Subject: Inspection machine for resistor chips

We build special machines to order, each for a single customer. Several resistor makers have asked us for the same thing: a floor-standing machine that takes flat resistor chips from a loose heap, measures each one and drops it into one of three bins: good, low or reject. We expect to sell about 20 a year.

The chip is 6.3 x 3.1 x 0.9 mm. Width and thickness vary by 0.15 mm either way, and a 0.8 mm wide terminal runs along each long side. The resistances are low, so we need a four-wire measurement, good to 0.1 %. The machine should hold 1 kg of chips and sort at least 40 a minute. No chip should end up outside its bin.

It will stand in electronics workshops at 10 to 40 °C. Seen from the operator's side, the floor space is 850 mm wide and 800 mm deep with everything included, and the height is limited to 1,350 mm. One person must be able to roll it across a level floor, so please stay under 100 kg. It must not fall over when tilted by 10 degrees, whether it is working or being moved.

The customers have 230 V single phase, with 600 W to spare, on an ordinary cord for a C14 inlet, and air at 5 bar through a G1/4 connection. The emergency stop must halt the feeding and take the air off. Jams will happen where the chips are parted from one another, and the operator must be able to clear them there without tools.

We are a small machine shop. At 20 a year we cannot pay for moulds or press tools, and one fitter puts each machine together, so nothing should depend on long adjustment by eye. Parts and material should cost no more than about €9,000 a machine, without our assembly hours.

Please send us a complete design, with wiring and air.

## Design

The chip sets most of the sizes. Forty a minute leaves 1.5 s for each one. The measurement needs two contacts on each 0.8 mm terminal, so the chip must arrive lengthwise, alone and within tenths of a millimetre. The forces on it are tiny. The large loads are the feeder's own weight and a person leaning on the machine.

**From a heap to one chip**

Loose chips need sorting by attitude, which a belt or hopper does not do. A vibrating bowl does it with a ledge. I make the ledge 2.4 mm wide: a lengthwise chip has its middle 1.55 mm from the wall and stays, while a crosswise one has it at 3.15 mm and falls back. A wiper 1.25 mm above the ledge passes the thickest chip, 1.05 mm, but not two of the thinnest, 1.5 mm. One kilogram at about 2 kg per litre fills 0.5 l, some 18 mm deep in a well of 93 mm radius; the ledge lies 26 mm above the floor.

A bowl bought ready tooled would take a large part of the €9,000, and one welded from sheet needs a specialist's hand. I turn and mill it from aluminium bar and anodise it against the ceramic. Nine spring leaves, leaning 32 degrees, carry it. I estimate 7,600 N m/rad with 0.018 kg m², so √(7600/0.018)/2π = 103 Hz, close to the 100 Hz of a mains magnet. The magnet swings by ±140 N at 18 mm, 2.5 N m; I estimate that the stroke takes 1.8. Amplitude and frequency are trimmed from the touch screen as the bowl empties.

A linear feeder carries the queue onward. Its 0.8 kg track works against a 1.75 kg counter mass through leaves of 227 N/mm, which gives 102 Hz. At resonance its 15 N magnet only has to cover losses.

A stop pin in the track would be the simplest way to part the chips, but the next chip would then stand where the pusher must go. A slide with a cross groove for one chip instead moves it 100 mm sideways to a separate test line. That distance also lets the 100 mm wide test table clear the feeder's base by 5 mm. The slide sets off only when a chip has broken a light beam at the groove's far end. Its cover comes off with two thumb screws, and the slide then lifts off its rod.

**Four pins on two narrow terminals**

A thin blade pushes the chip 30 mm into a nest. The groove there is 3.35 mm wide, 0.1 more than the widest chip. The narrowest can lie 0.2 mm off the middle, so pins at 1.075 mm still land 0.2 mm inside the terminal. Two come from above and two from below, so each terminal gets one for current and one for voltage. The pin slides have prongs that run in slots of the nest. They hold the pins within 0.1 mm, which leaves 0.1 mm of terminal, and centre the probe frame before the fitter tightens it, so the probes are not set by eye.

The slides are acetal and run dry in the frame. From 20 to 40 °C their 20 mm width grows by 0.04 mm, and the frame gives them 0.15; their 6 mm thickness takes 0.013 of its 0.05, and the prongs 0.009 of 0.04.

**Air for the short strokes**

Six movements run between fixed ends. Six electric axes at a guessed €400 each would take a quarter of the budget, so I use air cylinders. At 0.5 MPa a 10 mm bore gives 39 N out and 33 N back, and a 6 mm bore gives 14 and 8 N.

- Separating slide: under 0.2 kg, brought to 0.4 m/s in 10 mm, takes 1.6 N of the 39.
- Pusher: under 0.2 kg, brought to 0.3 m/s in 5 mm, takes 1.8 N of the 39. A miniature profile rail guides it.
- Each probe: two 1 N pins against 14 N.
- Each flap: about 15 mJ over 45 degrees is 0.02 N m, against at least 0.5 N m from a 23 mm lever.

**Three ways down**

An air jet blows the measured chip into a 45 degree chute, whose lid is lined with foam, and it drops between two see-saw flaps. With both upright it falls into the middle bin; tilting one sends it to that side. The chute ends above the sorter's mouth, where a chip could bounce out, so a lid with a raised middle closes that mouth around the chute. The gaps it leaves are under 0.7 mm, and the thinnest chip is 0.75 mm. The chute's screws have 0.2 mm of play each way, so the fitter sets the gap under its end to 0.5 mm with a feeler gauge before the lid goes on. A turning chute would need a drive with three positions. Bins beyond the sorter would make the machine 802 mm deep, so they stand under it. The decks are 185 mm apart: 140 for the bins, 44 for the flaps that hang through the upper deck and 1 to spare. Chips run at 1,084 mm, so gravity does the sorting within the height allowed.

**The bowl outside the stand**

The stand is 450 x 750 mm, of 40 mm aluminium profile. A stand under everything would be about 700 mm deep and add 7.6 kg of deck and 2 kg of profile; less the 2.3 kg bracket that it would save, that brings my 87 kg estimate to about 94. That is too close to the limit, so the bowl overhangs. A 10 mm steel bracket, clamped inside a split deck post and lapped onto a shelf, carries it. Feeder and chips weigh at most 15 kg, 150 mm out from the post: 22 N m, or 31 MPa across the bracket's hole even if the post takes it all. The mass limit also settles the 15 mm main deck: aluminium weighs 14 kg, steel would weigh 40.

The overhang draws the centre of mass toward the bowl. With all feet and castors under the stand's own corners, the machine would tip at about 5 degrees on its castors, and on its feet at a push of 143 N at 1.1 m, which someone leaning on the console can reach. So the two corner plates on the bowl's side run out 160 mm beneath it and take their feet and castors along. Much less would bring the castors over the screws that hold the plates. They end 86 mm inside the bowl's rim and cost no floor space. I make these two of 12 mm aluminium, together 1 kg lighter than two short ones of steel. When the machine is about to tip, each foot there carries half the weight, 427 N, 130 mm outside the frame: 55 N m, or 15 MPa in the plate.

**Making, wiring and building it**

At 20 a year nearly everything comes from bar, plate, sheet and profile, without moulds or press tools. Plates are laser-cut and then drilled; the precise pieces are milled, with mating seats cut in one set-up. The console is folded from 1.5 mm steel. Track and separating slide are hardened stainless, because the chips are abrasive. I buy the magnets, cylinders, rail, valves, castors, controllers, meter and touch screen.

Mains distribution and controls sit inside the console; all air stays outside, with the valves on the outer face of the side toward the sorter. The test head's hoses and leads run behind the sorter, bent to at least 3.5 times their diameter. Each magnet has its own earthed cord.

The fitter builds the frame, then the main deck with its posts, then shelf, bracket and bowl drive. The magnet gap is set with a feeler gauge before the drive's cover goes on. Upper deck, bowl, the test head's table and channel, linear feeder, the rest of the head, sorter and console follow. Shims level the bowl's outlet with the track. In service the bins slide out at the front and the console's hood comes off with eight screws.

**Check against the brief**

- Floor space and height: met, 750 mm wide, 700 mm deep over the main switch's rocker, and 1,193 mm high.
- Mass: to be checked. I estimate 87 kg; the machine must be weighed. It rolls on four castors.
- Rate: to be tested. By calculation a cycle takes up to 1.3 s, 46 a minute; that needs 4.8 mm/s of lengthwise chips from the bowl, where I estimate 13.
- 1 kg of chips: met for room; feeding from a full bowl is to be tested.
- 0.1 %: to be tested. The meter is good to 0.05 %; the contacts must prove themselves.
- Every chip in its bin: not yet met. The sorter's lid keeps a bouncing chip inside, but the flaps' rubber lips end 2 mm below it, and a chip could still slip over one into the wrong bin. Before release the lips must grow until that gap is under 0.75 mm.
- Supply: met. The magnets take 66 VA and the 24 V supply gives 60 W, 126 of the 600 W before small losses. Air enters at G1/4, mains by a C14 inlet.
- Emergency stop: met by the circuit, which cuts both feeders and dumps the air. The buttons must still change: start is drawn as red as the stop and must become white, and the stop needs a mushroom head on yellow.
- Jams where chips are parted: met, without tools. The cover has no switch, though; whether the slide's 39 N calls for an interlock must be settled in the risk assessment.
- No long adjustment by eye: not shown. Gauges, shims and prongs do most of it, but the model has nothing yet to line up the bowl's outlet sideways with the track; a gauge strip for both grooves must be added.
- 10 to 40 °C: met for the probe slides, which keep their play; the rest is to be tested.
- 10 degree tilt: met, at about 20 degrees on the feet and 12 on the castors. The centre of mass lies about 50 mm toward the bowl and 740 mm up. With the castors trailing inward, the wheels stand 265 mm from the stand's middle on the bowl's side and 105 mm on the operator's, so the shorter lever is 155 mm. On its feet, a push of 87 x 9.81 x 0.335/1.1 = 260 N at 1.1 m tips it toward the bowl, and 213 N toward the operator. I allow 200 N for someone leaning on it. 213 N exceeds that by only 7 %, on estimates, so this push stays open: after weighing foot by foot, the operator-side feet may have to move outward.
- €9,000: not costed. Air cylinders, our own bowl and stock profile and plate serve it. All parts and material have yet to be priced.

Two more trade-offs remain. Each probe's switch reports only that the pins are clear, so contact shows only in the reading. And the grooves fit this one chip: another size needs at least a new outlet, track, slide and nest.

design.py (build123d, millimetres) builds the pieces and their assembly, and ends with product, the parts list, where each made piece names the folder of its shop programs. Part 1 of 5:

FILE: design.py
"""Resistor chip inspection machine: bowl feeder, linear feeder, separating slide, pusher, four-wire probes and a three-way sorter."""

from collections import namedtuple
from functools import cache
from math import acos, atan2, cos, degrees, hypot, radians, sin, tan

from build123d import *


ADD, CUT = Mode.ADD, Mode.SUBTRACT
UP, DOWN, FRONT, REAR, FAR, NEAR = (0, 0, 1), (0, 0, -1), (1, 0, 0), (-1, 0, 0), (0, 1, 0), (0, -1, 0)
STANDING, HANGING = (Align.CENTER, Align.CENTER, Align.MIN), (Align.CENTER, Align.CENTER, Align.MAX)
BOTH = (-1, 1)
HERE = Location()

ALU, PROFILE_ALU, STEEL, SHEET_STEEL, FREE_STEEL = "aluminium 6061-T6", "aluminium 6063-T6", "mild steel S235", "steel DC01", "free-cutting steel 11SMnPb30"
STAINLESS, STAINLESS_BAR, HARD_STAINLESS, SPRING = "stainless steel 304", "stainless steel 303", "stainless steel 420", "stainless spring steel 301"
IRON, GALVANISED, BLUE_SPRING, BRASS, ACETAL, PPS = "cast iron", "galvanised steel DX51D", "spring steel", "brass C360", "acetal (POM)", "PPS-GF40"
ABS, NITRILE, FOAM = "ABS", "rubber NBR", "foam"

# ---------------------------------------------------------------- metric threads and screws
PITCH = {2: 0.4, 2.5: 0.45, 3: 0.5, 4: 0.7, 5: 0.8, 6: 1, 8: 1.25, 10: 1.5, 16: 2}
TAP_DRILL = {2: 1.6, 2.5: 2.05, 3: 2.5, 4: 3.3, 5: 4.2, 6: 5, 8: 6.8, 10: 8.5, 16: 14}
CLEARANCE = {2: 2.4, 2.5: 2.9, 2.9: 3.2, 3: 3.4, 4: 4.5, 5: 5.5, 6: 6.6, 8: 9, 10: 11}
CAP, BUTTON, SUNK, HEXAGON, GRUB = "ISO4762", "ISO7380", "ISO10642", "ISO4017", "ISO4026"
TAPPING, TAPPING_HEAD, TAPPING_HEAD_H, TAPPING_PILOT = "TAPPING", 5.5, 2.4, 2.4  # pan head, size 2.9
THUMB, THUMB_HEAD, THUMB_HEAD_H, KNURLS = "knurled thumb screw", 12, 2.5, 34  # low form, M3
CAP_HEAD = {2: 3.8, 2.5: 4.5, 3: 5.5, 4: 7, 5: 8.5, 6: 10, 8: 13, 10: 16}
CAP_KEY = {2: 1.5, 2.5: 2, 3: 2.5, 4: 3, 5: 4, 6: 5, 8: 6, 10: 8}
SMALL_KEY = {2: 0.9, 3: 2, 4: 2.5, 5: 3, 6: 4, 8: 5}
BUTTON_HEAD = {3: 5.7, 4: 7.6, 5: 9.5, 6: 10.5, 8: 14}
COUNTERBORE = {CAP: {2: 4.3, 2.5: 5, 3: 6, 4: 8, 5: 9.5, 6: 11, 8: 14.5, 10: 18}, BUTTON: {8: 15}, TAPPING: {2.9: 6}}
SUNK_HEAD = 2.24  # countersunk head over thread diameter, ISO 10642
SPANNER = {3: 5.5, 4: 7, 6: 10, 8: 13, 16: 24}
SPARE_PITCHES = 1.5  # thread beyond a screw's tip
PILOT_PITCHES = 1.6  # tap drill beyond the thread
DOWEL_FIT = 0.02  # a dowel's holes are reamed this much under where it holds, and over where it slips
REAMING_STOCK = 0.2
EDGE_BREAK = 0.3  # milled on the edges of plates that a hand meets, and left out of their solids
SHEET_BREAK = 0.2  # brushed on the open edges of thin sheet
CORD_D = 6  # H05VV-F 3G0.75 to each magnet
BEND_RATIO = 3.5  # of cables and hoses: bend radius over diameter


def span(width, middle=0):
    return (middle - width / 2, middle + width / 2)


def size(ends):
    return ends[1] - ends[0]


def middle(ends):
    return (ends[0] + ends[1]) / 2


def seats(out, points):
    """Places whose z points out of the work."""
    return [Location(Plane(point, z_dir=out)) for point in points]


def block(xs, ys, zs, mode=ADD):
    with Locations((xs[0], ys[0], zs[0])):
        Box(size(xs), size(ys), size(zs), align=Align.MIN, mode=mode)


def boss(places, d, height, mode=ADD):
    with Locations(*places):
        Cylinder(d / 2, height, align=STANDING, mode=mode)


def bore(places, d, depth):
    with Locations(*places):
        Cylinder(d / 2, depth, align=HANGING, mode=CUT)


def tapped(places, d, depth):
    """A blind thread with its tap drill running on below it."""
    bore(places, d, depth)
    bore(places, TAP_DRILL[d], depth + PILOT_PITCHES * PITCH[d])


def outline(corners, radius=0, plane=Plane.XY):
    """A closed sketch; a corner may name its own radius as a third number."""
    with BuildSketch(plane) as sketch:
        Polygon(*[corner[:2] for corner in corners], align=None)
        for corner in corners:
            if r := corner[2] if len(corner) > 2 else radius:
                fillet(sketch.vertices().sort_by_distance(corner[:2])[0], r)
    return sketch.sketch


def rectangle(us, vs, radius=0, plane=Plane.XY):
    return outline([(us[0], vs[0]), (us[1], vs[0]), (us[1], vs[1]), (us[0], vs[1])], radius, plane)


def slab(xs, ys, zs, radius, mode=ADD):
    """A block with rounded upright edges."""
    extrude(rectangle(xs, ys, radius, Plane.XY.offset(zs[0])), amount=size(zs), mode=mode)


def flare(mouth, width, zs):
    """Widens the chip's groove where the chip enters it along +x."""
    (x, y), half = mouth, width / 2
    side = [(x - 1, half + FLARE), (x, half + FLARE), (x + FLARE_L, half)]
    extrude(outline([(u, y + v) for u, v in side] + [(u, y - v) for u, v in side[::-1]], plane=Plane.XY.offset(zs[0])), amount=size(zs), mode=CUT)


def hexagon(across, zs, mode=ADD):
    with BuildSketch(Plane.XY.offset(zs[0])) as sketch:
        RegularPolygon(across / 2, 6, major_radius=False)
    extrude(sketch.sketch, amount=size(zs), mode=mode)


def slot(start, end, width, zs):
    """A round-ended cut between two centres."""
    with BuildSketch(Plane.XY.offset(zs[0])) as sketch:
        SlotCenterPoint((Vector(start) + Vector(end)) / 2, end, width)
    extrude(sketch.sketch, amount=size(zs), mode=CUT)


def polar(radius, angle, start=(0, 0)):
    return (start[0] + radius * cos(radians(angle)), start[1] + radius * sin(radians(angle)))


def turned(corners, mode=ADD):
    """A body of revolution about z, from (radius, z) corners."""
    revolve(outline(corners, plane=Plane.XZ), Axis.Z, mode=mode)


def angle_section(leg_u, leg_v, t, r, plane):
    """Sheet bent square; the origin is the outer corner."""
    return outline([(0, 0, r + t), (leg_u, 0), (leg_u, t), (t, t, r), (t, leg_v), (0, leg_v)], plane=plane)


# A screwed joint: the screw, the length clamped before its thread starts, its seats, and the frames in which these stand.
Fixing = namedtuple("Fixing", "kind d length grip seats frames", defaults=[(HERE,)])


def clear_for(fix, head_room=0, hole=None):
    """Clearance holes of a joint, countersunk or counterbored as its screw asks."""
    hole = hole or CLEARANCE[fix.d]
    bore(fix.seats, hole, fix.length)
    if fix.kind == SUNK:
        rim = SUNK_HEAD * fix.d / 2
        with Locations(*fix.seats):
            Cone(hole / 2, rim, rim - hole / 2, align=HANGING, mode=CUT)
    if head_room:
        boss(fix.seats, COUNTERBORE[fix.kind][fix.d], head_room, CUT)


def tap_for(fix, through=0):
    """Threads of a joint: blind, or through a wall of that thickness."""
    mouths = [seat * Pos(0, 0, -fix.grip) for seat in fix.seats]
    if through:
        bore(mouths, fix.d, through)
    else:
        tapped(mouths, fix.d, fix.length - fix.grip + SPARE_PITCHES * PITCH[fix.d])


def within(frames, places):
    return [frame * place for frame in frames for place in places]


def seen_from(fix, frame=HERE):
    """The same joint, with its seats given in another frame."""
    return fix._replace(seats=within([frame.inverse()], within(fix.frames, fix.seats)), frames=(frame,))


@cache
def make_screw(kind, d, length):
    with BuildPart() as screw:
        if kind == TAPPING:
            turned([(0, 0), (d / 2, 0), (d / 2, 0.8 * d - length), (d / 10, -length), (0, -length)])
        else:
            Cylinder(d / 2, length, align=HANGING)
        if kind == CAP:
            r, edge = CAP_HEAD[d] / 2, d / 12
            turned([(0, 0), (r, 0), (r, d - edge), (r - edge, d), (0, d)])
            hexagon(CAP_KEY[d], (d * 0.45, d), CUT)
        elif kind == BUTTON:
            r, top = BUTTON_HEAD[d] / 2, 0.55 * d
            turned([(0, 0), (r, 0), (r, top * 0.15), (r * 0.85, top * 0.55, d), (r * 0.45, top), (0, top)])
            hexagon(SMALL_KEY[d], (top * 0.4, top), CUT)
        elif kind == SUNK:
            r = SUNK_HEAD * d / 2
            turned([(0, 0), (0, -r), (r, 0)])
            hexagon(SMALL_KEY[d], (-d * 0.4, 0), CUT)
        elif kind == HEXAGON:
            hexagon(SPANNER[d], (0, 0.66 * d))
        elif kind == TAPPING:
            r, top = TAPPING_HEAD / 2, TAPPING_HEAD_H
            turned([(0, 0), (r, 0), (r, top * 0.6), (r * 0.65, top), (0, top)])
            for wide, long in ((0.6, d), (d, 0.6)):  # cross recess
                block(span(wide), span(long), (top * 0.4, top), CUT)
        elif kind == THUMB:
            boss([HERE], THUMB_HEAD, THUMB_HEAD_H)
            with PolarLocations(THUMB_HEAD / 2, KNURLS):
                Box(0.6, 0.6, THUMB_HEAD_H, rotation=(0, 0, 45), align=STANDING, mode=CUT)
        else:
            hexagon(max(d / 2, SMALL_KEY[2]), (-min(length * 0.4, d), 0), CUT)
    return screw.part


def screws(fix):
    return [place * make_screw(fix.kind, fix.d, fix.length) for place in within(fix.frames, fix.seats)]


@cache
def make_thin_nut(d):  # ISO 4035
    with BuildPart() as nut:
        hexagon(SPANNER[d], (0, d / 2))
        Hole(d / 2)
    return nut.part


@cache
def make_dowel(d, length):  # ISO 2338
    with BuildPart() as pin:
        Cylinder(d / 2, length, align=STANDING)
        chamfer(pin.edges().filter_by(GeomType.CIRCLE), d / 10)
    return pin.part


@cache
def make_ring(inside, outside, height):  # washers and spacer sleeves
    with BuildPart() as ring:
        Cylinder(outside / 2, height, align=STANDING)
        Hole(inside / 2)
    return ring.part


# ---------------------------------------------------------------- the chip and its way
CHIP_L, CHIP_W, CHIP_T, CHIP_SCATTER, CHIP_TERMINAL = 6.3, 3.1, 0.9, 0.15, 0.8  # size 1225, with terminals along its long sides
GROOVE_W, GROOVE_H = CHIP_W + 0.3, CHIP_T + 0.5  # one chip passes, two on top of each other do not
CHIP_Z = 1084  # floor of the test line
STEP_DOWN = 0.2  # each track ends this far above the next
TRACK_GAP = 0.5  # between a vibrating track and its neighbour
FLARE, FLARE_L = 0.6, 1.6  # of each mouth that a chip enters
FEED_Y, TEST_Y = -50, -150

# ---------------------------------------------------------------- stand
STAND_X, STAND_Y = span(450), span(750)
PROFILE, PROFILE_R, CORE_D = 40, 3, 6.8  # 40 x 40 profile, slot 8, core for M8
SLOT_LIP = 4.5
SLOT_SIDE = [(0, 7.3), (0.5, 7.8), (5.3, 7.8), (10, 12.5), (10, 15.5), (4.1, 15.5), (4.1, 18.9), (5.2, 20)]
VOID, VOID_AT = 6, 15  # hollows in the profile's corners
LEG_L, FRAME_Z = 600, 125
LEG_X, LEG_Y = STAND_X[1] - PROFILE / 2, STAND_Y[1] - PROFILE / 2
LONG_RAIL_L, SHORT_RAIL_L = size(STAND_Y) - 2 * PROFILE, size(STAND_X) - 2 * PROFILE
RAIL_ZS = (FRAME_Z + PROFILE / 2, FRAME_Z + LEG_L - PROFILE / 2)
RAIL_THREAD_L = 18
KEY_HOLE_D = 6  # reaches the screws hidden in the legs' slots
RAIL_SCREW = Fixing(BUTTON, 8, 20, SLOT_LIP, [
    *[seat for end in BOTH for seat in seats((0, end, 0), [(s * LEG_X, end * (LONG_RAIL_L / 2 + SLOT_LIP), z) for s in BOTH for z in RAIL_ZS])],
    *[seat for end in BOTH for seat in seats((end, 0, 0), [(end * (SHORT_RAIL_L / 2 + SLOT_LIP), s * LEG_Y, z) for s in BOTH for z in RAIL_ZS])]])

CORNER, CORNER_T, CORNER_R, CORNER_CHAMFER = 150, 12, 40, 10
CORNERS = [Pos(STAND_X[i], STAND_Y[j], FRAME_Z - CORNER_T) * Rot(0, 0, 90 * k) for k, (i, j) in enumerate([(0, 0), (1, 0), (1, 1), (0, 1)])]
CORNER_SCREWS_AT = (75, 125)
# On the bowl's side the plates run out beneath the bowl with their feet and castors, which so clear the corner screws
REACH = 160
STANCES = [Pos(-REACH, 0, 0), HERE, HERE, Pos(0, -REACH, 0)]  # in the corners' frames
FOOTINGS = [corner * stance for corner, stance in zip(CORNERS, STANCES)]
CORNER_SCREW = Fixing(BUTTON, 8, 16, 5.5, seats(DOWN, [p for at in CORNER_SCREWS_AT for p in ((PROFILE / 2, at, CORNER_T - 5.5), (at, PROFILE / 2, CORNER_T - 5.5))]), CORNERS)
FOOT_AT, CASTOR_AT = Pos(30, 30, 0), Pos(95, 95, 0)
SLEEVE_D, SLEEVE_L, SLEEVE_CHAMFER, SLEEVE_PCD = 35, 50, 3, 26
SLEEVE_SCREW = Fixing(SUNK, 5, 20, CORNER_T, [FOOT_AT * Rot(0, 0, 45 + 120 * k) * Pos(SLEEVE_PCD / 2, 0, CORNER_T) for k in range(3)], FOOTINGS)
FOOT_M, FOOT_H, PAD_D, PAD_T, FOOT_BOSS_D, FOOT_BOSS_Z = 16, 95, 60, 10, 25, 25
CASTOR_H, CASTOR_PLATE, CASTOR_PLATE_T, CASTOR_HOLES = FRAME_Z - CORNER_T, 90, 6, 72
RACE_D, RACE_Z, FORK_W, FORK_T, TRAIL = 72, -17, 50, 3.5, 25
RACE_SEAM_Z, CASTOR_RIB_W = RACE_Z + 4, (17, 11)
WHEEL_D, WHEEL_W, AXLE_D, AXLE_WASHER_D, AXLE_WASHER_T = 75, 32, 10, 20, 1.5
AXLE_Z = WHEEL_D / 2 - CASTOR_H
CASTOR_BOLT = Fixing(HEXAGON, 8, 16, CASTOR_PLATE_T, within([CASTOR_AT], seats(DOWN, [(i * CASTOR_HOLES / 2, j * CASTOR_HOLES / 2, -CASTOR_PLATE_T) for i in BOTH for j in BOTH])), FOOTINGS)

DECK_T, DECK_CORNER_R = 15, 0.5
DECK_Z = FRAME_Z + LEG_L + DECK_T  # top of the main deck
DECK_SCREWS_X, DECK_SCREWS_Y = 110, 230
DECK_SCREW = Fixing(SUNK, 8, 25, DECK_T + SLOT_LIP, seats(UP, [(i * x, j * y, DECK_Z) for x, y in ((LEG_X, DECK_SCREWS_Y), (DECK_SCREWS_X, LEG_Y)) for i in BOTH for j in BOTH]))
POST_D, POST_L, POST_INSET = 30, 185, 30
UPPER_Y = (STAND_Y[0], STAND_Y[0] + 450)
UPPER_Z = DECK_Z + POST_L + DECK_T  # top of the upper deck
POSTS = [(x, y) for x in (STAND_X[0] + POST_INSET, STAND_X[1] - POST_INSET) for y in (UPPER_Y[0] + POST_INSET, UPPER_Y[1] - POST_INSET)]
POST_FOOT_SCREW = Fixing(SUNK, 8, 30, DECK_T, seats(DOWN, [(x, y, DECK_Z - DECK_T) for x, y in POSTS]))
SPLIT_POST = POSTS[1]  # the post next to the bowl
WHOLE_POSTS = [at for at in POSTS if at != SPLIT_POST]
POST_HEAD_SCREW = POST_FOOT_SCREW._replace(seats=seats(UP, [(x, y, UPPER_Z) for x, y in WHOLE_POSTS]))

SHELF, SHELF_T, SHELF_R = 220, 10, 20
SHELF_AT = Pos(-95, 215, 882)
ROD_D, ROD_HOLE, ROD_AT, ROD_TOP = 16, 16.25, SHELF / 2 - SHELF_R, 912
FRONT_ROD_L, FRONT_ROD_THREAD = 230, 62
REAR_ROD_L, REAR_ROD_THREAD = 186, 18  # these two end above the top rail
ROD_XS, ROD_YS = span(2 * ROD_AT, SHELF_AT.position.X), span(2 * ROD_AT, SHELF_AT.position.Y)
SHELF_SCREW = Fixing(GRUB, 6, 12, 0, [seat for i in BOTH for seat in seats((i, 0, 0), [(i * SHELF / 2, j * ROD_AT, SHELF_T / 2) for j in BOTH])], [SHELF_AT])

BOWL_X, BOWL_Y = -346, 69
# The bracket under the bowl's feet is clamped between the two parts of a deck post; its lap onto the shelf keeps it from turning
BRACKET_AT = Pos(BOWL_X, BOWL_Y, SHELF_AT.position.Z)
BRACKET_OUTLINE = [(-52, -51, 17), (178, -51, 27), (178, 3, 27), (140, 3), (140, 76), (191, 76, 6), (191, 156, 6), (130, 156, 10), (35, 51, 30), (-52, 51, 17)]
LAP_X, LAP_Y, LAP_T = (-SHELF / 2, -59.5), (-70.5, 10.5), SHELF_T / 2  # in the shelf's frame
LAP_SCREW = Fixing(SUNK, 5, 10, LAP_T, seats(UP, [(x, y, SHELF_T) for x in (-100, -70) for y in (-58, -30, -2)]), [SHELF_AT])
SHORT_POST_L = BRACKET_AT.position.Z - DECK_Z
POST_SLEEVE_L = POST_L - SHORT_POST_L - SHELF_T
THROUGH_SCREW = Fixing(SUNK, 8, 70, DECK_T + POST_SLEEVE_L + SHELF_T, seats(UP, [(*SPLIT_POST, UPPER_Z)]))

BIN_X, BIN_PITCH, BIN_H, BIN_R, BIN_T, BIN_SEAM = (20, 225), 100, 140, 15, 1, 0.2
BIN_L, BIN_W = size(BIN_X), BIN_PITCH - 0.5
BINS = [Pos(middle(BIN_X), TEST_Y + k * BIN_PITCH, DECK_Z) for k in (-1, 0, 1)]

# ---------------------------------------------------------------- bowl feeder; its frame stands on top of the base
BASE_D, BASE_T = 180, 29
BASE_BORE = 20
BUFFER_D, BUFFER_TIP_D, BUFFER_H, BUFFER_AT, BUFFER_M, BUFFER_STUD, BUFFER_THREAD = 30, 25, 25, 35, 8, 20, 9
# The outlet is brought to the track by shims on the buffers, and by 1.5 mm each way in the bracket's wide holes
LEVEL_SHIM, LEVEL_SHIM_D, SETTING_HOLE, WIDE_WASHER_D, WIDE_WASHER_T = 1, 14, 11, 24, 2
BOWL_AT = BRACKET_AT * Pos(0, 0, SHELF_T + BUFFER_H + LEVEL_SHIM + BASE_T)
BUFFERS = [Pos(i * BUFFER_AT, j * BUFFER_AT, -BASE_T - LEVEL_SHIM) for i in BOTH for j in BOTH]
BUFFER_SCREW = Fixing(BUTTON, BUFFER_M, 20, WIDE_WASHER_T + SHELF_T, seats(DOWN, [(b.position.X, b.position.Y, -WIDE_WASHER_T) for b in BUFFERS]), [BRACKET_AT])
COVER_D, COVER_H, COVER_T, COVER_SEAM = 160, 100, 1, 0.4
RIM_OUT, RIM_IN, RIM_H = COVER_D / 2 - COVER_T - 0.1, 74, 12  # the ring that centres the cover
COVER_SCREW = Fixing(BUTTON, 3, 6, COVER_T + 0.1, [Rot(0, 0, 30 + 60 * k) * seats(FRONT, [(COVER_D / 2, 0, RIM_H / 2)])[0] for k in range(3)], [BOWL_AT])
ROOM_H, TOP_D, TOP_T, PILOT_D, PILOT_H, PILOT_PLAY = 89, 150, 12, 40, 3, 0.1
TOP_AT = BOWL_AT * Pos(0, 0, ROOM_H)
OVERTURN = Pos(0, 0, ROOM_H) * Rot(180, 0, 0)  # takes what stands on the base to what hangs from the top plate

# Three packs of three leaves. Their lean lifts the track 0.04 as it goes 0.145 forward: 1.7 g, which throws the chips up the ramp at 13 mm/s with a friction of 0.28; 60 a minute take 6.3.
# In twist they give 7600 N m/rad (5650 edgewise, 1780 flatwise, 170 in torsion); with 0.018 kg m2 between bowl and base, lift included, that is 104 Hz
PACK_R, LEAN, LEAVES = 55, 32, 3
LEAF_L, LEAF_W, LEAF_T, LEAF_HOLES, LEAF_FREE = 87, 18, 1, 67, 42
SHIM_T, CLAMP_T, CLAMP_HEEL = 0.5, 5, 9.5  # the heel keeps a clamp from turning with its bolt
PACK_T = LEAVES * LEAF_T + (LEAVES - 1) * SHIM_T
PACKS = [Rot(0, 0, 80 + 120 * k) * Pos(PACK_R, 0, 0) for k in range(3)]
PACK_ENDS = [*PACKS, *within(PACKS, [OVERTURN])]
PACK_PLANE = Pos(0, 0, ROOM_H / 2) * Rot(LEAN - 90, 0, 0)  # z across the leaves, y down along them
SPRING_BLOCK_BACK, SPRING_BLOCK_SCREWS = -33, (-27, -16)
SPRING_BOLT = Fixing(CAP, 8, 20, PACK_T + CLAMP_T, [PACK_PLANE * Pos(0, LEAF_HOLES / 2, PACK_T / 2 + CLAMP_T)], within([BOWL_AT], PACK_ENDS))
BASE_GRIP, TOP_GRIP = 16, 6.5
LOW_BLOCK_SCREW = Fixing(CAP, 5, 25, BASE_GRIP, seats(DOWN, [(0, y, -BASE_GRIP) for y in SPRING_BLOCK_SCREWS]), within([BOWL_AT], PACKS))
TOP_BLOCK_SCREW = Fixing(CAP, 5, 16, TOP_GRIP, seats(DOWN, [(0, y, -TOP_GRIP) for y in SPRING_BLOCK_SCREWS]), within([BOWL_AT], PACK_ENDS[3:]))

# The magnet pulls along a tangent; its stand and the armature's hanger are one piece, used twice. At 0.9 T on 864 mm2 it pulls 0 to 280 N,
# which is 2.5 N m each way where the stroke takes 1.8; its coil of 2660 turns draws 0.2 A and loses 5 W
MAGNET_Y, MAGNET_X, BOWL_GAP, ARMATURE_T = -18, (-23, 10), 0.5, 10
CORE_W, CORE_H, COIL_W, MAGNET_HOLES = 24, 54, 38, 40
STAND_T, STAND_W, STAND_H, STAND_HOLES = 10, 28, 74, 16
STANDS = [Pos(MAGNET_X[0], MAGNET_Y, 0), Pos(MAGNET_X[1] + BOWL_GAP + ARMATURE_T, MAGNET_Y, ROOM_H) * Rot(0, 180, 0)]
CORE_SCREW = Fixing(CAP, 5, 16, STAND_T, seats(REAR, [(-STAND_T, 0, ROOM_H / 2 + s * MAGNET_HOLES / 2) for s in BOTH]), within([BOWL_AT], STANDS))
STAND_SCREW = LOW_BLOCK_SCREW._replace(seats=seats(DOWN, [(-STAND_T / 2, s * STAND_HOLES / 2, -BASE_GRIP) for s in BOTH]), frames=[BOWL_AT * STANDS[0]])
HANGER_SCREW = TOP_BLOCK_SCREW._replace(seats=seats(DOWN, [(-STAND_T / 2, s * STAND_HOLES / 2, -TOP_GRIP) for s in BOTH]), frames=[BOWL_AT * STANDS[1]])
GAP_TRAVEL = 3  # the hanger slides in slots of the top plate, and is tightened from above on a feeler gauge
HANGER_WASHER_BORE, HANGER_WASHER_D, HANGER_WASHER_T, HANGER_RECESS = 5.3, 10, 1, 11  # ISO 7089 washers bridge the slots under the screws' heads
LEAD_HOLE, LEAD_HOLE_AT = 12, (-6, 24)
LEAD_BUSH_L, LEAD_BUSH_SQUEEZE = 10, 0.6  # grips the magnet's lead
EARTH_M, EARTH_L, LUG_T, LUG_L, LUG_WIRE_Z, LOCK_T = 4, 8, 0.8, 16, 2.2, 0.5
BASE_EARTH_SCREW = Fixing(BUTTON, EARTH_M, EARTH_L, LUG_T + LOCK_T, [Pos(28, 16, LUG_T + LOCK_T) * Rot(0, 0, 180)], [BOWL_AT])

BOWL_D, BOWL_H, BOWL_CHAMFER = 250, 60, 10
DISH_AT = TOP_AT * Pos(0, 0, TOP_T)  # the bowl's underside
LINE_R = BOWL_Y - FEED_Y  # radius at which chips leave
WALL_R = LINE_R + GROOVE_W / 2
OUTLET_FLOOR = CHIP_Z + 2 * STEP_DOWN - DISH_AT.position.Z
WIPER_GAP = 1.25  # the thickest chip is 1.05, two of the thinnest are 1.5
LEDGE_FLOOR = OUTLET_FLOOR + GROOVE_H - WIPER_GAP
# The spiral is three half turns about two centres, each rising by the same step; it runs level over its last degrees
RAMP_W, RAMP_RISE, RAMPS, LEVEL_RUN = 14, 9.5, 3, 45
BOWL_FLOOR = LEDGE_FLOOR - RAMP_RISE * (RAMPS - LEVEL_RUN / 180)
HALF_TURNS = [(k % 2 * RAMP_W / 2, WALL_R - (RAMPS - 1 - k) * RAMP_W / 2, 90 + 180 * k, BOWL_FLOOR + k * RAMP_RISE) for k in range(RAMPS)]  # centre y, wall radius, start angle, start height
CONE_R, CONE_TOP_R, CONE_H = 60, 15, 4
# From the scallop to the outlet's mouth the track is a ledge for one chip. What lies crosswise or abreast, or is wiped off, drops back a turn
LEDGE_W, SCALLOP_R, SCALLOP_ANGLE, SCALLOP_Z = 2.4, 60, 220, 21
SCALLOP_AT = Rot(0, 0, SCALLOP_ANGLE) * Pos(WALL_R - LEDGE_W - SCALLOP_R, 0, SCALLOP_Z)
STRIP_T = 2.5
OUTLET_X, OUTLET_Y, OUTLET_R = (-6, 144), (-BOWL_D / 2, 16 - BOWL_D / 2), 3.5
OUTLET_Z = (OUTLET_FLOOR - 12, OUTLET_FLOOR + GROOVE_H + STRIP_T)
MOUTH_FLARE, MOUTH_L, MOUTH_LAND = 1.5, 6, 0.3  # the mouth takes in whatever can stay on the ledge
MOUTH_Y = GROOVE_W / 2 + MOUTH_FLARE - LINE_R
SHED, SHED_L, SHED_R = 30, 32, 12  # beside the mouth, outlet and bowl slant inward and shed the fallen chips
SHED_FROM = (OUTLET_X[0], MOUTH_Y + MOUTH_LAND)
SHED_TO = (OUTLET_X[0] + (OUTLET_Y[1] - SHED_FROM[1]) / tan(radians(SHED)), OUTLET_Y[1])
# The wiper's nose lies on a seat inside the wall, and its edge sweeps off a chip that rides on another or stands on edge
WIPER_NOSE, WIPER_NOSE_W, WIPER_HEEL, WIPER_SEAT_R, WIPER_PLAY = (-34, -117.6), 0.8, (-8, 0.2 - WALL_R), 6, 0.15
OUTLET_SCREW_Y = -113.7
OUTLET_SCREW = Fixing(SUNK, 3, 25, size(OUTLET_Z), seats(UP, [(x, OUTLET_SCREW_Y, OUTLET_Z[1]) for x in (11, 28)]), [DISH_AT])
WIPER_SCREW = Fixing(SUNK, 3, 8, STRIP_T, seats(UP, [(x, OUTLET_SCREW_Y, OUTLET_Z[1]) for x in (80, 135)]), [DISH_AT])
CENTRE_BOLT = Fixing(CAP, 10, 25, BOWL_FLOOR + CONE_H - PILOT_H, seats(UP, [(0, 0, BOWL_FLOOR + CONE_H)]), [DISH_AT])
BOWL_TWIST = 0.07  # degrees each way, 0.3 mm in all at the rim

# ---------------------------------------------------------------- linear feeder; its frame lies under the middle of its base
LINEAR_AT = Pos(-120, -60, 970)
BED_X, BED_W, BED_T = (-72, 70), 70, 15
# The base rests on the shoulders of four studs, which jack it in the deck's threads; a nut under the deck locks each
STUD_D, STUD_M, STUD_L, STUD_TOP, STUD_THREAD, STUD_FLATS, STUD_FLATS_Z = 5, 6, 80, 30, 24, 5, (-16, -8)
STUDS = [(x, j * 28) for x in (BED_X[0] + 6, BED_X[1] - 6) for j in BOTH]
STUD_SCREW = Fixing(GRUB, 3, 4, 0.5, [seats((1 if x > 0 else -1, 0, 0), [(x + (6.5 if x > 0 else -6.5), y, BED_T / 2)])[0] for x, y in STUDS], [LINEAR_AT])
BODY_W, END_LEAN, END_HALF, END_MIDDLE_Z = 45, 8, 60.5, 38
# The end leaves isolate: 40 N/mm bending from their screw heads, 83 from their seats' edges, so 20 to 29 Hz; the deck feels 5 N of the track's 42
END_LEAF_L, END_LEAF_T, END_LEAF_HOLES, END_LEAF_FREE = (-38, 52), 0.3, (-30.3, 0, 44.4), 33
END_PLANES = [Pos(s * END_HALF, 0, END_MIDDLE_Z) * Rot(0, END_LEAN, 0) * Location(Plane((0, 0, 0), x_dir=UP, z_dir=(s, 0, 0))) for s in BOTH]  # z outward, x up
END_HOLES_Y = 10
BED_END_SCREW = Fixing(CAP, 4, 8, END_LEAF_T, [Pos(END_LEAF_HOLES[0], j * END_HOLES_Y, END_LEAF_T) for j in BOTH], within([LINEAR_AT], END_PLANES))
MASS_END_SCREW = BED_END_SCREW._replace(seats=[Pos(u, j * END_HOLES_Y, END_LEAF_T) for u in END_LEAF_HOLES[1:] for j in BOTH])
MASS_Z, MASS_FLOOR, TOWER_T, RELIEF = (BED_T + 1, 88), 40, 10, 1
SIDE_Z, SIDE_T, SIDE_GAP, SIDE_R = (25, 96), 3, 3, 3
SIDE_Y = BODY_W / 2 + SIDE_GAP
SIDE_HOLES = [(x, 35) for x in (-38, 2, 42)]
COIL_HOLES = [(25, z) for z in (55, 73)]
SIGHT_AT, SIGHT_D = (-23, 70), 16
SIDE_EARTH_AT = (22, 45.5)  # flush stud for the earth wire
BUSH_AT, BUSH_HOLE, BUSH_D, BUSH_H, BUSH_JAWS, BUSH_SLIT = (51, 65), 12, 16, 5, 6, 0.8
SIDE_SCREW = Fixing(CAP, 4, 16, SIDE_T + 2 * SIDE_GAP, [seats((0, j, 0), [(x, j * (SIDE_Y + SIDE_T + SIDE_GAP), z)])[0] for j in BOTH for x, z in SIDE_HOLES], [LINEAR_AT])
COIL_SCREW = Fixing(CAP, 4, 12, SIDE_T + SIDE_GAP, [seats((0, j, 0), [(x, j * (SIDE_Y + SIDE_T + SIDE_GAP), z)])[0] for j in BOTH for x, z in COIL_HOLES], [LINEAR_AT])
CARRIER_X, CARRIER_Z, CARRIER_CHAMFER = (-63, 69), (91, 99), 3

# The working leaves lean back from the outlet, so that they throw chips forward. With 227 N/mm in them, the 0.8 kg track
# swings against the 1.75 kg counter mass at 103 to 105 Hz, however the end leaves are held
THROW, BLADE_L, BLADE_W, BLADE_T, BLADE_FREE, BLADE_WINDOW = 12, 47, 42, 0.8, 29, 14
BAR_W, BAR_T, BAR_HOLES = (BLADE_L - BLADE_FREE) / 2, 3, 30
GAP_H = CARRIER_Z[0] - MASS_FLOOR
BLADES = [Pos(x, 0, MASS_FLOOR) for x in (-28, 38)]
BLADE_ENDS = [*BLADES, *within(BLADES, [Pos(0, 0, GAP_H) * Rot(0, 180, 0)])]
BLADE_PLANE = Pos(0, 0, GAP_H / 2) * Rot(0, 90 - THROW, 0)  # z across the leaf, x down along it
SHOE_BACK, SHOE_SCREWS_X, SHOE_SCREWS_Y = -9, -3, 5
BLADE_SCREW = Fixing(CAP, 4, 10, BLADE_T + BAR_T, [BLADE_PLANE * Pos((BLADE_L - BAR_W) / 2, j * BAR_HOLES / 2, BLADE_T / 2 + BAR_T) for j in BOTH], within([LINEAR_AT], BLADE_ENDS))
LOW_SHOE_SCREW = Fixing(CAP, 4, 20, 12, seats(DOWN, [(SHOE_SCREWS_X, j * SHOE_SCREWS_Y, -12) for j in BOTH]), within([LINEAR_AT], BLADES))
TOP_SHOE_SCREW = Fixing(SUNK, 4, 16, size(CARRIER_Z), seats(DOWN, [(SHOE_SCREWS_X, j * SHOE_SCREWS_Y, -size(CARRIER_Z)) for j in BOTH]), within([LINEAR_AT], BLADE_ENDS[2:]))
COIL_X, COIL_Z, COIL_YOKE, LINEAR_GAP, KEEPER_T, KEEPER_W = (-1, 30), (51.5, 76.5), 10, 0.8, 6, 36
KEEPER_X = (COIL_X[0] - LINEAR_GAP - KEEPER_T, COIL_X[0] - LINEAR_GAP)
YOKE_X, YOKE_W, CHEEK_END, CHEEK_T, CHEEK_Z = (KEEPER_X[0] - 8, KEEPER_X[0]), 49, -34, 3, 67
KEEPER_SCREW = Fixing(CAP, 4, 12, size(YOKE_X), seats(REAR, [(YOKE_X[0], j * 12, middle(COIL_Z) - 2) for j in BOTH]), [LINEAR_AT])
YOKE_SCREW = TOP_SHOE_SCREW._replace(seats=seats(UP, [(middle(YOKE_X), j * 14, CARRIER_Z[1]) for j in BOTH]), frames=[LINEAR_AT])
# From the coil to its grip the cord lies in a rigid guide on the counter mass, which passes the leaf's window 1.2 clear
CORD_R = BEND_RATIO * CORD_D
CORD_Y, DUCT_W, DUCT_BORE, DUCT_GAP, DUCT_FOOT_X, DUCT_Y = -2, 9, CORD_D + 0.6, 0.5, 45, (-16, 23)
DUCT_Z, DUCT_SEAT, DUCT_SEAT_Z, DUCT_GRIP = (BUSH_AT[1] - DUCT_W / 2, BUSH_AT[1] + 6), BUSH_AT[0] + DUCT_W / 2, (50, 58), 5.5
DUCT_SCREW = Fixing(TAPPING, 2.9, 13, DUCT_GRIP, seats(FRONT, [(DUCT_SEAT + DUCT_GRIP, y, BUSH_AT[1]) for y in (-12, -3)]), [LINEAR_AT])
# A flexible wire earths the carrier, and through their screws the track and the leaves
BOND_SCREW = BASE_EARTH_SCREW._replace(seats=[Location(Plane((0, -14, CARRIER_Z[0] - BASE_EARTH_SCREW.grip), x_dir=FAR, z_dir=DOWN))], frames=[LINEAR_AT])

CHANNEL_MIDDLE, CHANNEL_W = 21.5, CHIP_L + 0.3  # the separating slide's channel
TRACK_X = (BOWL_X + OUTLET_X[1] + TRACK_GAP - LINEAR_AT.position.X, CHANNEL_MIDDLE - CHANNEL_W / 2 - TRACK_GAP - LINEAR_AT.position.X)
TRACK_LINE, TRACK_Y, TRACK_CHAMFER = FEED_Y - LINEAR_AT.position.Y, (-6, 16), 2
TRACK_FLOOR = CHIP_Z + STEP_DOWN - LINEAR_AT.position.Z
TRACK_Z = (106, TRACK_FLOOR + GROOVE_H)
RISER_X, RISER_TOP = (-48, 53), 110
TRACK_SCREWS_Y = 1
TRACK_SCREW = Fixing(CAP, 4, 20, 12, seats(UP, [(x, TRACK_SCREWS_Y, CARRIER_Z[1] + 12) for x in (-38, 22)]), [LINEAR_AT])
RISER_SCREW = Fixing(SUNK, 4, 18, RISER_TOP - CARRIER_Z[1], seats(UP, [(x, -14.5, RISER_TOP) for x in (-38, 22)]), [LINEAR_AT])
STRIP_SCREW = Fixing(SUNK, 3, 8, STRIP_T, seats(UP, [(x, TRACK_SCREWS_Y, TRACK_Z[1] + STRIP_T) for x in (-70, -5, 60, 125)]), [LINEAR_AT])
LINEAR_THROW = 0.2  # each way across the working leaves: the track goes two thirds of it, the counter mass one third against it

# ---------------------------------------------------------------- block cylinders, bore 10: the rod leaves the face z = 0
# Ports and switch grooves are those of a usual block cylinder; seals and piston magnets are left out
BORE_D, ROD_DIA, BARREL_W, BARREL_T, BARREL_L = 10, 4, 24, 15, 36
NOSE_L, PISTON_L, BARREL_HOLES, BARREL_HOLES_Z, BARREL_SINK = 12, 10, 16, -6, 3.2
PORT_Y, SWITCH_Y, GROOVES_X, GROOVES_W = -2.5, 4.5, 6, 3.4
TIE_HOLE, TIE_HOLES, TAIL_SEAM = 2.4, (13, 9.4), 0.4
SWITCH_W, SWITCH_L, SWITCH_NECK, SWITCH_LIP = 3.4, 14, 2.6, 0.8  # reed switches, each pressed under its groove's lips by a set screw
SWITCH_DEPTH = 3
BARB_L = 7

# ---------------------------------------------------------------- test head; its frame lies on the table, under the test line
TABLE_X, TABLE_W, TABLE_T, TABLE_R = (-105, 45), 100, 12, 10
PILLAR_D, PILLAR_L = 15, 120
HEAD_AT = Pos(0, TEST_Y, UPPER_Z + PILLAR_L + TABLE_T)
FLOOR = CHIP_Z - HEAD_AT.position.Z
FEED = FEED_Y - TEST_Y  # stroke of the separating slide
TABLE_PILLARS = [(x, j * (TABLE_W / 2 - TABLE_R)) for x in (TABLE_X[0] + TABLE_R, TABLE_X[1] - TABLE_R) for j in BOTH]
REST_X, REST_Y = (10.5, TABLE_X[1]), (140, 218)  # the rest under the channel's far end
REST_PILLARS = [(TABLE_X[1] - TABLE_R, y) for y in (REST_Y[0] + TABLE_R, REST_Y[1] - TABLE_R)]
PILLARS = TABLE_PILLARS + REST_PILLARS
PILLAR_HEAD_SCREW = Fixing(CAP, 6, 16, 5.5, seats(UP, [(x, y, 5.5 - TABLE_T) for x, y in PILLARS]), [HEAD_AT])
PILLAR_FOOT_SCREW = Fixing(SUNK, 6, 25, DECK_T, seats(DOWN, [(x, y, -TABLE_T - PILLAR_L - DECK_T) for x, y in PILLARS]), [HEAD_AT])

CHANNEL_X, CHANNEL_Y, CHANNEL_H = span(22, CHANNEL_MIDDLE), (-16, 280), 16
SLOT_X = span(CHANNEL_W, CHANNEL_MIDDLE)
GUARD_X, GUARD_IN, LID_T = -20, 11, 4
SLIDE_Y, SLIDE_W, SLIDE_H = (-6 + FEED, 14 + 2 * FEED), CHANNEL_W - 0.1, 7
SLIDE_PLAY = 0.15  # between floor and cover
SLIDE_Z = (FLOOR + SLIDE_PLAY / 3, FLOOR + SLIDE_PLAY / 3 + SLIDE_H)
POCKET_H = STEP_DOWN + GROOVE_H + 0.1  # the pocket's roof stays above the track's when the slide lies on the floor
# Only the channel guides the slide: lid and cover stand back from its flanks, and the rod's coupling floats in a hook that is open below
LID_RELIEF, HOOK_L, HOOK_FLOAT, HOOK_PLAY, ROD_Z = 0.5, 3, 0.5, 0.1, FLOOR + 3
COUPLING_D, COUPLING_L, NECK_D, NECK_L, KNOB_D, KNOB_L, TOMMY_HOLE, TOMMY_AT = 5, 13, 2.4, 3.5, 4.4, 3, 1.5, 11
SEPARATOR_ROD, SEPARATOR_M, SEPARATOR_THREAD = 6, 3, 7
SEPARATOR_AT = Location(Plane((CHANNEL_MIDDLE, SLIDE_Y[1] - HOOK_L + NECK_L + COUPLING_L + SEPARATOR_ROD, ROD_Z), x_dir=FRONT, z_dir=NEAR))
FENCE_Y, FENCE_T, FENCE_H = 238, 3, 3  # the cylinder is pushed against this shoulder, which aims it
SLOT_END, SIGHT_HOLE = SEPARATOR_AT.position.Y - 2, 2
# Two light beams cross the chip's way from below: one at the test line, one at the far end of the pocket, which a chip breaks only when it is home
BEAM_D, BEAM_L, BEAM_NOTCH_D = 1, 3, 4
BEAMS = [(CHANNEL_MIDDLE, 0), (SLOT_X[1] - 0.6, FEED)]
SENSOR_X, SENSOR_W, SENSOR_T = (-2, 7.5), 10, 3  # flat fibre heads, which look down their own z
SENSORS = [Location(Plane((*BEAMS[0], -TABLE_T), x_dir=FAR, z_dir=DOWN)), Location(Plane((*BEAMS[1], 0), x_dir=FRONT, z_dir=DOWN)), Pos(*BEAMS[1], CHANNEL_H + LID_T)]
SENSOR_SCREW = Fixing(CAP, 2, 6, SENSOR_T, [Pos(4.5, j * 2.5, SENSOR_T) for j in BOTH], within([HEAD_AT], SENSORS))
TRACK_NOTCH = (LINEAR_AT.position.Y + TRACK_Y[0] - TEST_Y - 1, LINEAR_AT.position.Y + TRACK_Y[1] - TEST_Y + 1)
TRACK_NOTCH_Z = LINEAR_AT.position.Z + TRACK_Z[0] - HEAD_AT.position.Z - 1
CHANNEL_SCREW = Fixing(CAP, 4, 12, 6, seats(DOWN, [(CHANNEL_MIDDLE - 2, y, -6) for y in (14, 42, 165, 193)]), [HEAD_AT])
WALL_XS = (middle((CHANNEL_X[0], SLOT_X[0])), middle((SLOT_X[1], CHANNEL_X[1])))
# Channel and nest are dowelled, and each pin holder is keyed to its slide. The frame floats in the table's notch:
# the prongs centre it on the nest before its screws are tightened
CHANNEL_DOWEL, CHANNEL_DOWEL_L, CHANNEL_DOWELS = 3, 16, [(WALL_XS[0], y) for y in (7, 33)]
NEST_DOWEL, NEST_DOWEL_L, NEST_DOWELS = 2.5, 10, [(WALL_XS[1], j * 4.2) for j in BOTH]
NOTCH_PLAY, NOTCH_RELIEF, KEY_W, KEY_H, KEY_PLAY = 0.3, 4.4, 5, 1.3, 0.02
# The lid stays on, and carries the nozzle and the pocket's fibre head beside the slot. To clear a jam the cover lifts off, with nothing on or over it
OPENING_X, OPENING_Y, LID_END, STOP_ROOM = span(CHANNEL_W + 2 * LID_RELIEF, CHANNEL_MIDDLE), -10, TRACK_NOTCH[1], 1.5
LID_SCREW = Fixing(CAP, 2.5, 6, 1.4, seats(UP, [(x, y, CHANNEL_H + 1.4) for x, ys in zip(WALL_XS, ((-9, 12), (50, 85))) for y in ys]), [HEAD_AT])
HATCH_T, HATCH_GAP = 5, 1
HATCH_SCREW = Fixing(THUMB, 3, 10, HATCH_T, seats(UP, [(WALL_XS[0], y, CHANNEL_H + HATCH_T) for y in (62, 190)]), [HEAD_AT])

PUSH = 30
PUSHER_AT = Location(Plane((-78, 0, 14.5), x_dir=FAR, z_dir=FRONT))
PUSHER_Z = PUSHER_AT.position.Z
PACKER_X = (PUSHER_AT.position.X - 14, PUSHER_AT.position.X)
BARREL_SEATS = seats(FAR, [(s * BARREL_HOLES / 2, BARREL_T / 2 - BARREL_SINK, BARREL_HOLES_Z) for s in BOTH])
PUSHER_SCREW = Fixing(CAP, 3, 25, PUSHER_Z + BARREL_T / 2 - BARREL_SINK, BARREL_SEATS, [HEAD_AT * PUSHER_AT])
SEPARATOR_SCREW = Fixing(CAP, 3, 16, BARREL_T - BARREL_SINK, BARREL_SEATS, [HEAD_AT * SEPARATOR_AT])
HEAD_PLATE_X, HEAD_PLATE_W, HEAD_PLATE_Z = (-68, -59), 40, (0.5, 20)
HEAD_PLATE_HOLE, HEAD_PLATE_HOLE_AT = 2.5, (-15.5, 16.5)
PUSHER_ROD = HEAD_PLATE_X[1] - 1 - PUSHER_AT.position.X
RAIL_X, RAIL_W, RAIL_H, RAIL_PITCH, RAIL_END, RAIL_SINK = (-58.5, 9.5), 7, 4.8, 15, 4, 2.3  # miniature profile rail, size 7
CARRIAGE_AT, CARRIAGE_L, CARRIAGE_W, CARRIAGE_Z, CARRIAGE_HOLES = -36.6, 30.8, 17, (1.5, 8), (13, 12)
GUIDE_SCREW = Fixing(CAP, 2, 6, RAIL_H - RAIL_SINK, seats(UP, [(RAIL_X[0] + RAIL_END + k * RAIL_PITCH, 0, RAIL_H - RAIL_SINK) for k in range(5)]), [HEAD_AT])
RAM_X, RAM_W, RAM_Z, RAM_GROOVE = (HEAD_PLATE_X[1], CHANNEL_X[0] - PUSH), 20, (CARRIAGE_Z[1], HEAD_PLATE_Z[1]), (15.8, 18)  # its flat nose stops on the channel
RAM_SEAM = span(2.2, -47)  # as wide as its cutter
RAM_SCREW = Fixing(CAP, 2, 10, 7.8, seats(UP, [(CARRIAGE_AT + i * CARRIAGE_HOLES[0] / 2, j * CARRIAGE_HOLES[1] / 2, RAM_Z[0] + 7.8) for i in BOTH for j in BOTH]), [HEAD_AT])
HEAD_PLATE_SCREW = Fixing(CAP, 3, 12, 5.8, seats(REAR, [(HEAD_PLATE_X[1] - 5.8, j * 6.5, PUSHER_Z - 2) for j in BOTH]), [HEAD_AT])
TONGUE_T, TONGUE_W, TONGUE_ROOT_X, TONGUE_ROOT_W = 1, CHIP_W - 0.3, (-26.7, RAM_X[1] - 1), 14
TONGUE_Z, TONGUE_TIP = FLOOR + 0.15, SLOT_X[0] - 0.35
TONGUE_SCREW = Fixing(CAP, 2, 4, TONGUE_T, seats(UP, [(middle(TONGUE_ROOT_X), j * 3.5, TONGUE_Z + TONGUE_T) for j in BOTH]), [HEAD_AT])
PROBE_X = TONGUE_TIP + PUSH + CHIP_L / 2  # middle of the chip under test

NEST_X, NEST_W, NEST_Z, NEST_FLOOR, NEST_GROOVE = (SLOT_X[1], PROBE_X + 4), 22, (9, 13.5), FLOOR - 0.1, CHIP_W + CHIP_SCATTER + 0.1
# A prong on each probe slide runs in a slot of the nest, level with the chip, and holds the pins to the groove within 0.1
PRONG_X, PRONG_Y, PRONG_PLAY, PRONG_LEAD_IN, PRONG_TIP = (34, 43.5), (4, 8), 0.04, 0.5, -3
NEST_HOLE, NEST_LEAD_IN, NEST_CLAMP_T = 1, 1.6, 1.5  # cones lead the lower pins in; a steel plate spreads the screws' load
# The chip lifts the drag finger by 0.6. Its 0.13 N on the chip's coat stops the chip where the blade leaves it; the air jet overcomes it
DRAG_T, DRAG_W, DRAG_R, DRAG_ROOT_X, DRAG_ROOT_W, DRAG_KNEE, DRAG_DIP, DRAG_TOE = 0.3, 1, 1.2, (NEST_X[0] + 0.5, 32), 21, 47.6, 25, 3.1

NEST_CLAMP_Z = (NEST_Z[1] + DRAG_T, NEST_Z[1] + DRAG_T + NEST_CLAMP_T)
NEST_SCREW = Fixing(CAP, 2, 10, NEST_CLAMP_Z[1] - NEST_Z[0], seats(UP, [(WALL_XS[1], j * 8, NEST_CLAMP_Z[1]) for j in BOTH]), [HEAD_AT])
GALLOWS_W, GALLOWS_Y, GALLOWS_Z, GALLOWS_REACH, GALLOWS_R = 11, (CHANNEL_Y[0] - 5, CHANNEL_Y[0]), (27, 31), 5, 4
GALLOWS_SCREW = Fixing(CAP, 3, 12, size(GALLOWS_Y), seats(NEAR, [(CHANNEL_MIDDLE, GALLOWS_Y[0], 6)]), [HEAD_AT])  # the bracket carries the slide's stop, and keeps its full thickness under the head
SLIDE_STOP = Fixing(GRUB, 3, 14, 0, seats(NEAR, [(CHANNEL_MIDDLE, SLIDE_Y[0] - FEED - 14, ROD_Z)]), [HEAD_AT])  # nylon patched
FIBRE_M, FIBRE_Z, FIBRE_THREAD, FIBRE_COLLAR = 3, (21, 72), 17, 4
# The nozzle aims past the drag finger at the chip's rear face; the sensor bracket and the frame, 6 mm apart, keep fingers off it
NOZZLE_AT, NOZZLE_ASIDE, NOZZLE_D, NOZZLE_WALL, NOZZLE_R, NOZZLE_DIP, NOZZLE_L = (25.5, 25, 25.6), 1.1, 2.5, 0.5, 5, 30, 14.5
CLAMP_X, CLAMP_Y, CLAMP_EAR = (22.5, CHANNEL_X[1]), (7, 34), 2.5
CLAMP_BOSS_X, CLAMP_BOSS_Y, CLAMP_TOP = span(6, NOZZLE_AT[0]), (CLAMP_Y[0], 20), NOZZLE_AT[2] + NOZZLE_D / 2 + 3
CLAMP_SCREW = Fixing(SUNK, 3, 12, CLAMP_EAR + LID_T, seats(UP, [(WALL_XS[1], 29, CHANNEL_H + LID_T + CLAMP_EAR)]), [HEAD_AT])
# A needle throttle on the nozzle is opened until the chip just leaves the finger, at about 0.04 MPa and 0.1 N
THROTTLE_AT, THROTTLE_D, THROTTLE_L, THROTTLE_GRIP, THROTTLE_BARB = HEAD_AT * seats(FAR, [NOZZLE_AT])[0], 6, 12, 4.5, 5
NOZZLE_SCREW = Fixing(GRUB, 2, 3, 0, seats(UP, [(NOZZLE_AT[0], middle(CLAMP_BOSS_Y), CLAMP_TOP)]), [HEAD_AT])

# Test frame and probes; this frame lies in the middle of the window
FRAME_T, FRAME_W, FRAME_H, FRAME_CHAMFER, WINDOW_W, WINDOW_H, WINDOW_R = 12, 60, 94, 5, 36, 70, 5
PROBE_AT = HEAD_AT * Pos(TABLE_X[1] - FRAME_T / 2, 0, 9)
PROBE_DRIVES = within([PROBE_AT], [HERE, Rot(0, 180, 0)])
PROBE_HOLDERS = within([PROBE_AT], [HERE, Rot(180, 0, 0)])
FRAME_SCREW = Fixing(CAP, 4, 16, 7.5, seats(FRONT, [(7.5 - FRAME_T / 2, j * 24, -15) for j in BOTH]), [PROBE_AT])
CHUTE_T, CHUTE_R, CHUTE_W = 1, 1, 34
CHUTE_SCREW = Fixing(BUTTON, 3, 8, CHUTE_T, seats(FRONT, [(FRAME_T / 2 + CHUTE_T, j * 24, z) for j in BOTH for z in (5.5, 25)]), [PROBE_AT])
PROBE_STROKE, QUILL_W, QUILL_T, QUILL_R, QUILL_Z, QUILL_HEAD, QUILL_PLAY = 6, 20, 6, 2, (22, 61), 8, 0.05  # the head stops on the frame
QUILL_SIDE_PLAY = 0.15  # across its width the acetal slide has room to grow when warm
ANGLE_Y, ANGLE_TIP, ANGLE_Z, ANGLE_T = (-21, -13), -4.5, (FRAME_H / 2 - 1, 74), 8
ANGLE_SCREW = Fixing(CAP, 3, 25, 19, seats(UP, [(0, middle(ANGLE_Y), ANGLE_Z[0] + 19)]), PROBE_DRIVES)
MINI_BORE, MINI_W, MINI_Z, MINI_M, MINI_PORTS, MINI_PORT_X, MINI_SWITCH_X = 6, 20, (ANGLE_Z[1], ANGLE_Z[1] + 28), 3, (81, 98), -2.3, 3.2
MINI_SCREW = Fixing(CAP, 2, 10, 5.8, seats(DOWN, [(i * 3, -7.5, ANGLE_Z[1] - 5.8) for i in BOTH]), PROBE_DRIVES)
HOLDER_X, HOLDER_Z, FINGER_L, FINGER_W, FINGER_END, WELL_D, WELL_Z = (QUILL_T / 2, 15.5), (21, 32), 7, 8, 13, 4.5, 20
HOLDER_SCREW = Fixing(CAP, 3, 12, 6, seats(FRONT, [(HOLDER_X[0] + 6, j * 6, 27) for j in BOTH]), PROBE_HOLDERS)
PIN_X = PROBE_X - PROBE_AT.position.X
PIN_Y = (CHIP_W - CHIP_SCATTER - CHIP_TERMINAL) / 2  # 0.2 inside its terminal, even on the narrowest chip at either wall
PINS = [(PIN_X + s, -PIN_Y * s) for s in BOTH]  # on a diagonal, so that the upper pair passes the lower when no chip is there
PIN_D, PIN_L, PLUNGER_D, PLUNGER_L, OVERTRAVEL = 1, 32, 0.7, 4.5, 1.3
PRESS_RING_D, PRESS_RING_L, PRESS_RINGS = 1.06, 2, (8, 15)  # the upper pins hold by the first ring, the lower by the second
CHIP_UNDER = NEST_FLOOR + HEAD_AT.position.Z - PROBE_AT.position.Z
PIN_TIPS = (CHIP_UNDER + CHIP_T + PROBE_STROKE - OVERTRAVEL, -CHIP_UNDER + PROBE_STROKE - OVERTRAVEL)

CHUTE_AT = HEAD_AT * Pos(TABLE_X[1], 0, 7.5)  # where the chute's floor meets the frame
CHUTE_L, CHUTE_MOUTH, CHUTE_TOP = 53.5, 15.5, 36
CHUTE_EAR_Z, CHUTE_NOTCH_W, CHUTE_NOTCH_L = (3.5, 31), 10, 17
CHUTE_LID, CHUTE_LID_T = (15, 67), 2
# Antistatic foam under the lid takes the jet's speed out of the chip, which then drops to the floor and slides into the sorter
LINING, LINING_W, LINING_T = (21, CHUTE_LID[1]), CHUTE_W - 2 * CHUTE_T - 0.5, 4

# ---------------------------------------------------------------- sorter; its frame lies on the upper deck
SORTER_AT = Pos(102, TEST_Y, UPPER_Z)
HOUSING_W, HOUSING_L, HOUSING_H, HOUSING_T = 48, 200, 101, 5
# The housing is milled to its inside width and open in front, where the flaps go in; a dowelled cover shuts it between two lips
HOUSING_END, HOUSING_LIP, FRONT_PLAY, FRONT_HOLES_Y = 12, 2, 0.3, 93
INSIDE_X, INSIDE_Y = span(HOUSING_W - 2 * HOUSING_T), span(HOUSING_L - 2 * HOUSING_END)
FRONT_AT = Location(Plane((INSIDE_X[1], 0, 0), x_dir=FAR, z_dir=FRONT))
FRONT_SCREW = Fixing(SUNK, 3, 12, HOUSING_T, [Pos(j * FRONT_HOLES_Y, z, HOUSING_T) for j in BOTH for z in (22, 90)], [SORTER_AT * FRONT_AT])
FRONT_DOWEL, FRONT_DOWEL_L, FRONT_DOWEL_IN, FRONT_DOWELS = 3, 10, 6, [Pos(j * FRONT_HOLES_Y, 56, 0) for j in BOTH]
# The near dowel places the cover; the far one stands in a slot that points at it, and only keeps the cover from turning
FRONT_SLOT_W, FRONT_SLOT_FLOAT = 3.05, 0.5
FRONT_SLOT = [(FRONT_DOWELS[1].position.X + s * FRONT_SLOT_FLOAT, FRONT_DOWELS[1].position.Y) for s in BOTH]
# A lid shuts the mouth, and its raised middle takes in the chute's end. The thinnest chip, 0.75, cannot pass its gaps
SORTER_LID_AT, SORTER_LID_T, SORTER_LID_GAP, RISE_H, RISE_WALL = SORTER_AT * Pos(0, 0, HOUSING_H), 3, 0.35, 26, 2.65
RISE_ROOF_X = CHUTE_AT.position.X + (CHUTE_L + CHUTE_MOUTH) * cos(radians(45)) - SORTER_AT.position.X + SORTER_LID_GAP
SORTER_LID_SCREW = Fixing(BUTTON, 3, 10, SORTER_LID_T, seats(UP, [(0, j * (HOUSING_L - HOUSING_END) / 2, SORTER_LID_T) for j in BOTH]), [SORTER_LID_AT])
ENDS = [HERE, Rot(0, 0, 180)]
LEAD_SLOT = (span(48, 2), (120, 160))  # takes the leads under the upper deck
FOOT_LEG, FOOT_T = 20, 2
FOOT_WALL_SCREW = Fixing(BUTTON, 4, 10, FOOT_T, seats(FAR, [(i * 12.5, HOUSING_L / 2 + FOOT_T, 13) for i in BOTH]), within([SORTER_AT], ENDS))
FOOT_DECK_SCREW = Fixing(BUTTON, 4, 10, FOOT_T, seats(UP, [(i * 10, HOUSING_L / 2 + 13, FOOT_T) for i in BOTH]), within([SORTER_AT], ENDS))
FLAP_Y, FLAP_Z, FLAP_T, FLAP_W = 30, 21, 10, 37.3
FLAP_SHIM, FLAP_SHIM_D = 0.3, 10  # chosen in steps of 0.1 to centre the flap; the gaps at its sides stay under 0.6, and the thinnest chip is 0.75
FLAP_ENDS, FLAP_TAPER, FLAP_EDGE = (-80, 71), 18, 1.6
# The upper blade is a light wedge that stays 3.6 from the other flap; a rubber lip on its back shuts that gap, and presses by 0.6
FLAP_HEEL, FLAP_WEDGE, FLAP_SHOULDER, SEAL, SEAL_T = 8, 5, 60, (55.2, 70.2), 1
FLAP_BACK = Pos(0, -FLAP_T / 2, FLAP_HEEL) * Rot(90 - FLAP_WEDGE, 0, 0)  # y up the wedge, z out of it
SHAFT_D, SHAFT_PLAY, SHAFT_X, SHAFT_FLAT, SHAFT_FLAT_L = 5, 0.05, (-51, 30), 2, 6
FLAP_PIN, FLAP_PIN_WALL, FLAP_PIN_SLOT, FLAP_PIN_AT = 2, 0.4, 0.24, seats(NEAR, [(0, -FLAP_T / 2, 0)])[0]  # spring pin, ISO 8752, driven on the bench
GATE_X, LEVER_W, LEVER_R, LEVER_TAIL, LEVER_ARM, LEVER_SLIT, FORK_GAP, FORK_Z = -37, 12, 5.5, -12, 23, 1, 7.2, 10
PIVOT_Y, PIVOT_Z, GATE_STROKE = 134, 38, 16
TAIL_T, TAIL_REACH, TAIL_R = 9, 7.5, 5
EYE_W, EYE_H, EYE_L, EYE_PIN, EYE_THREAD = 7, 8, 18, 3, 8
PIVOT_REACH = hypot(PIVOT_Y - FLAP_Y, PIVOT_Z - FLAP_Z)
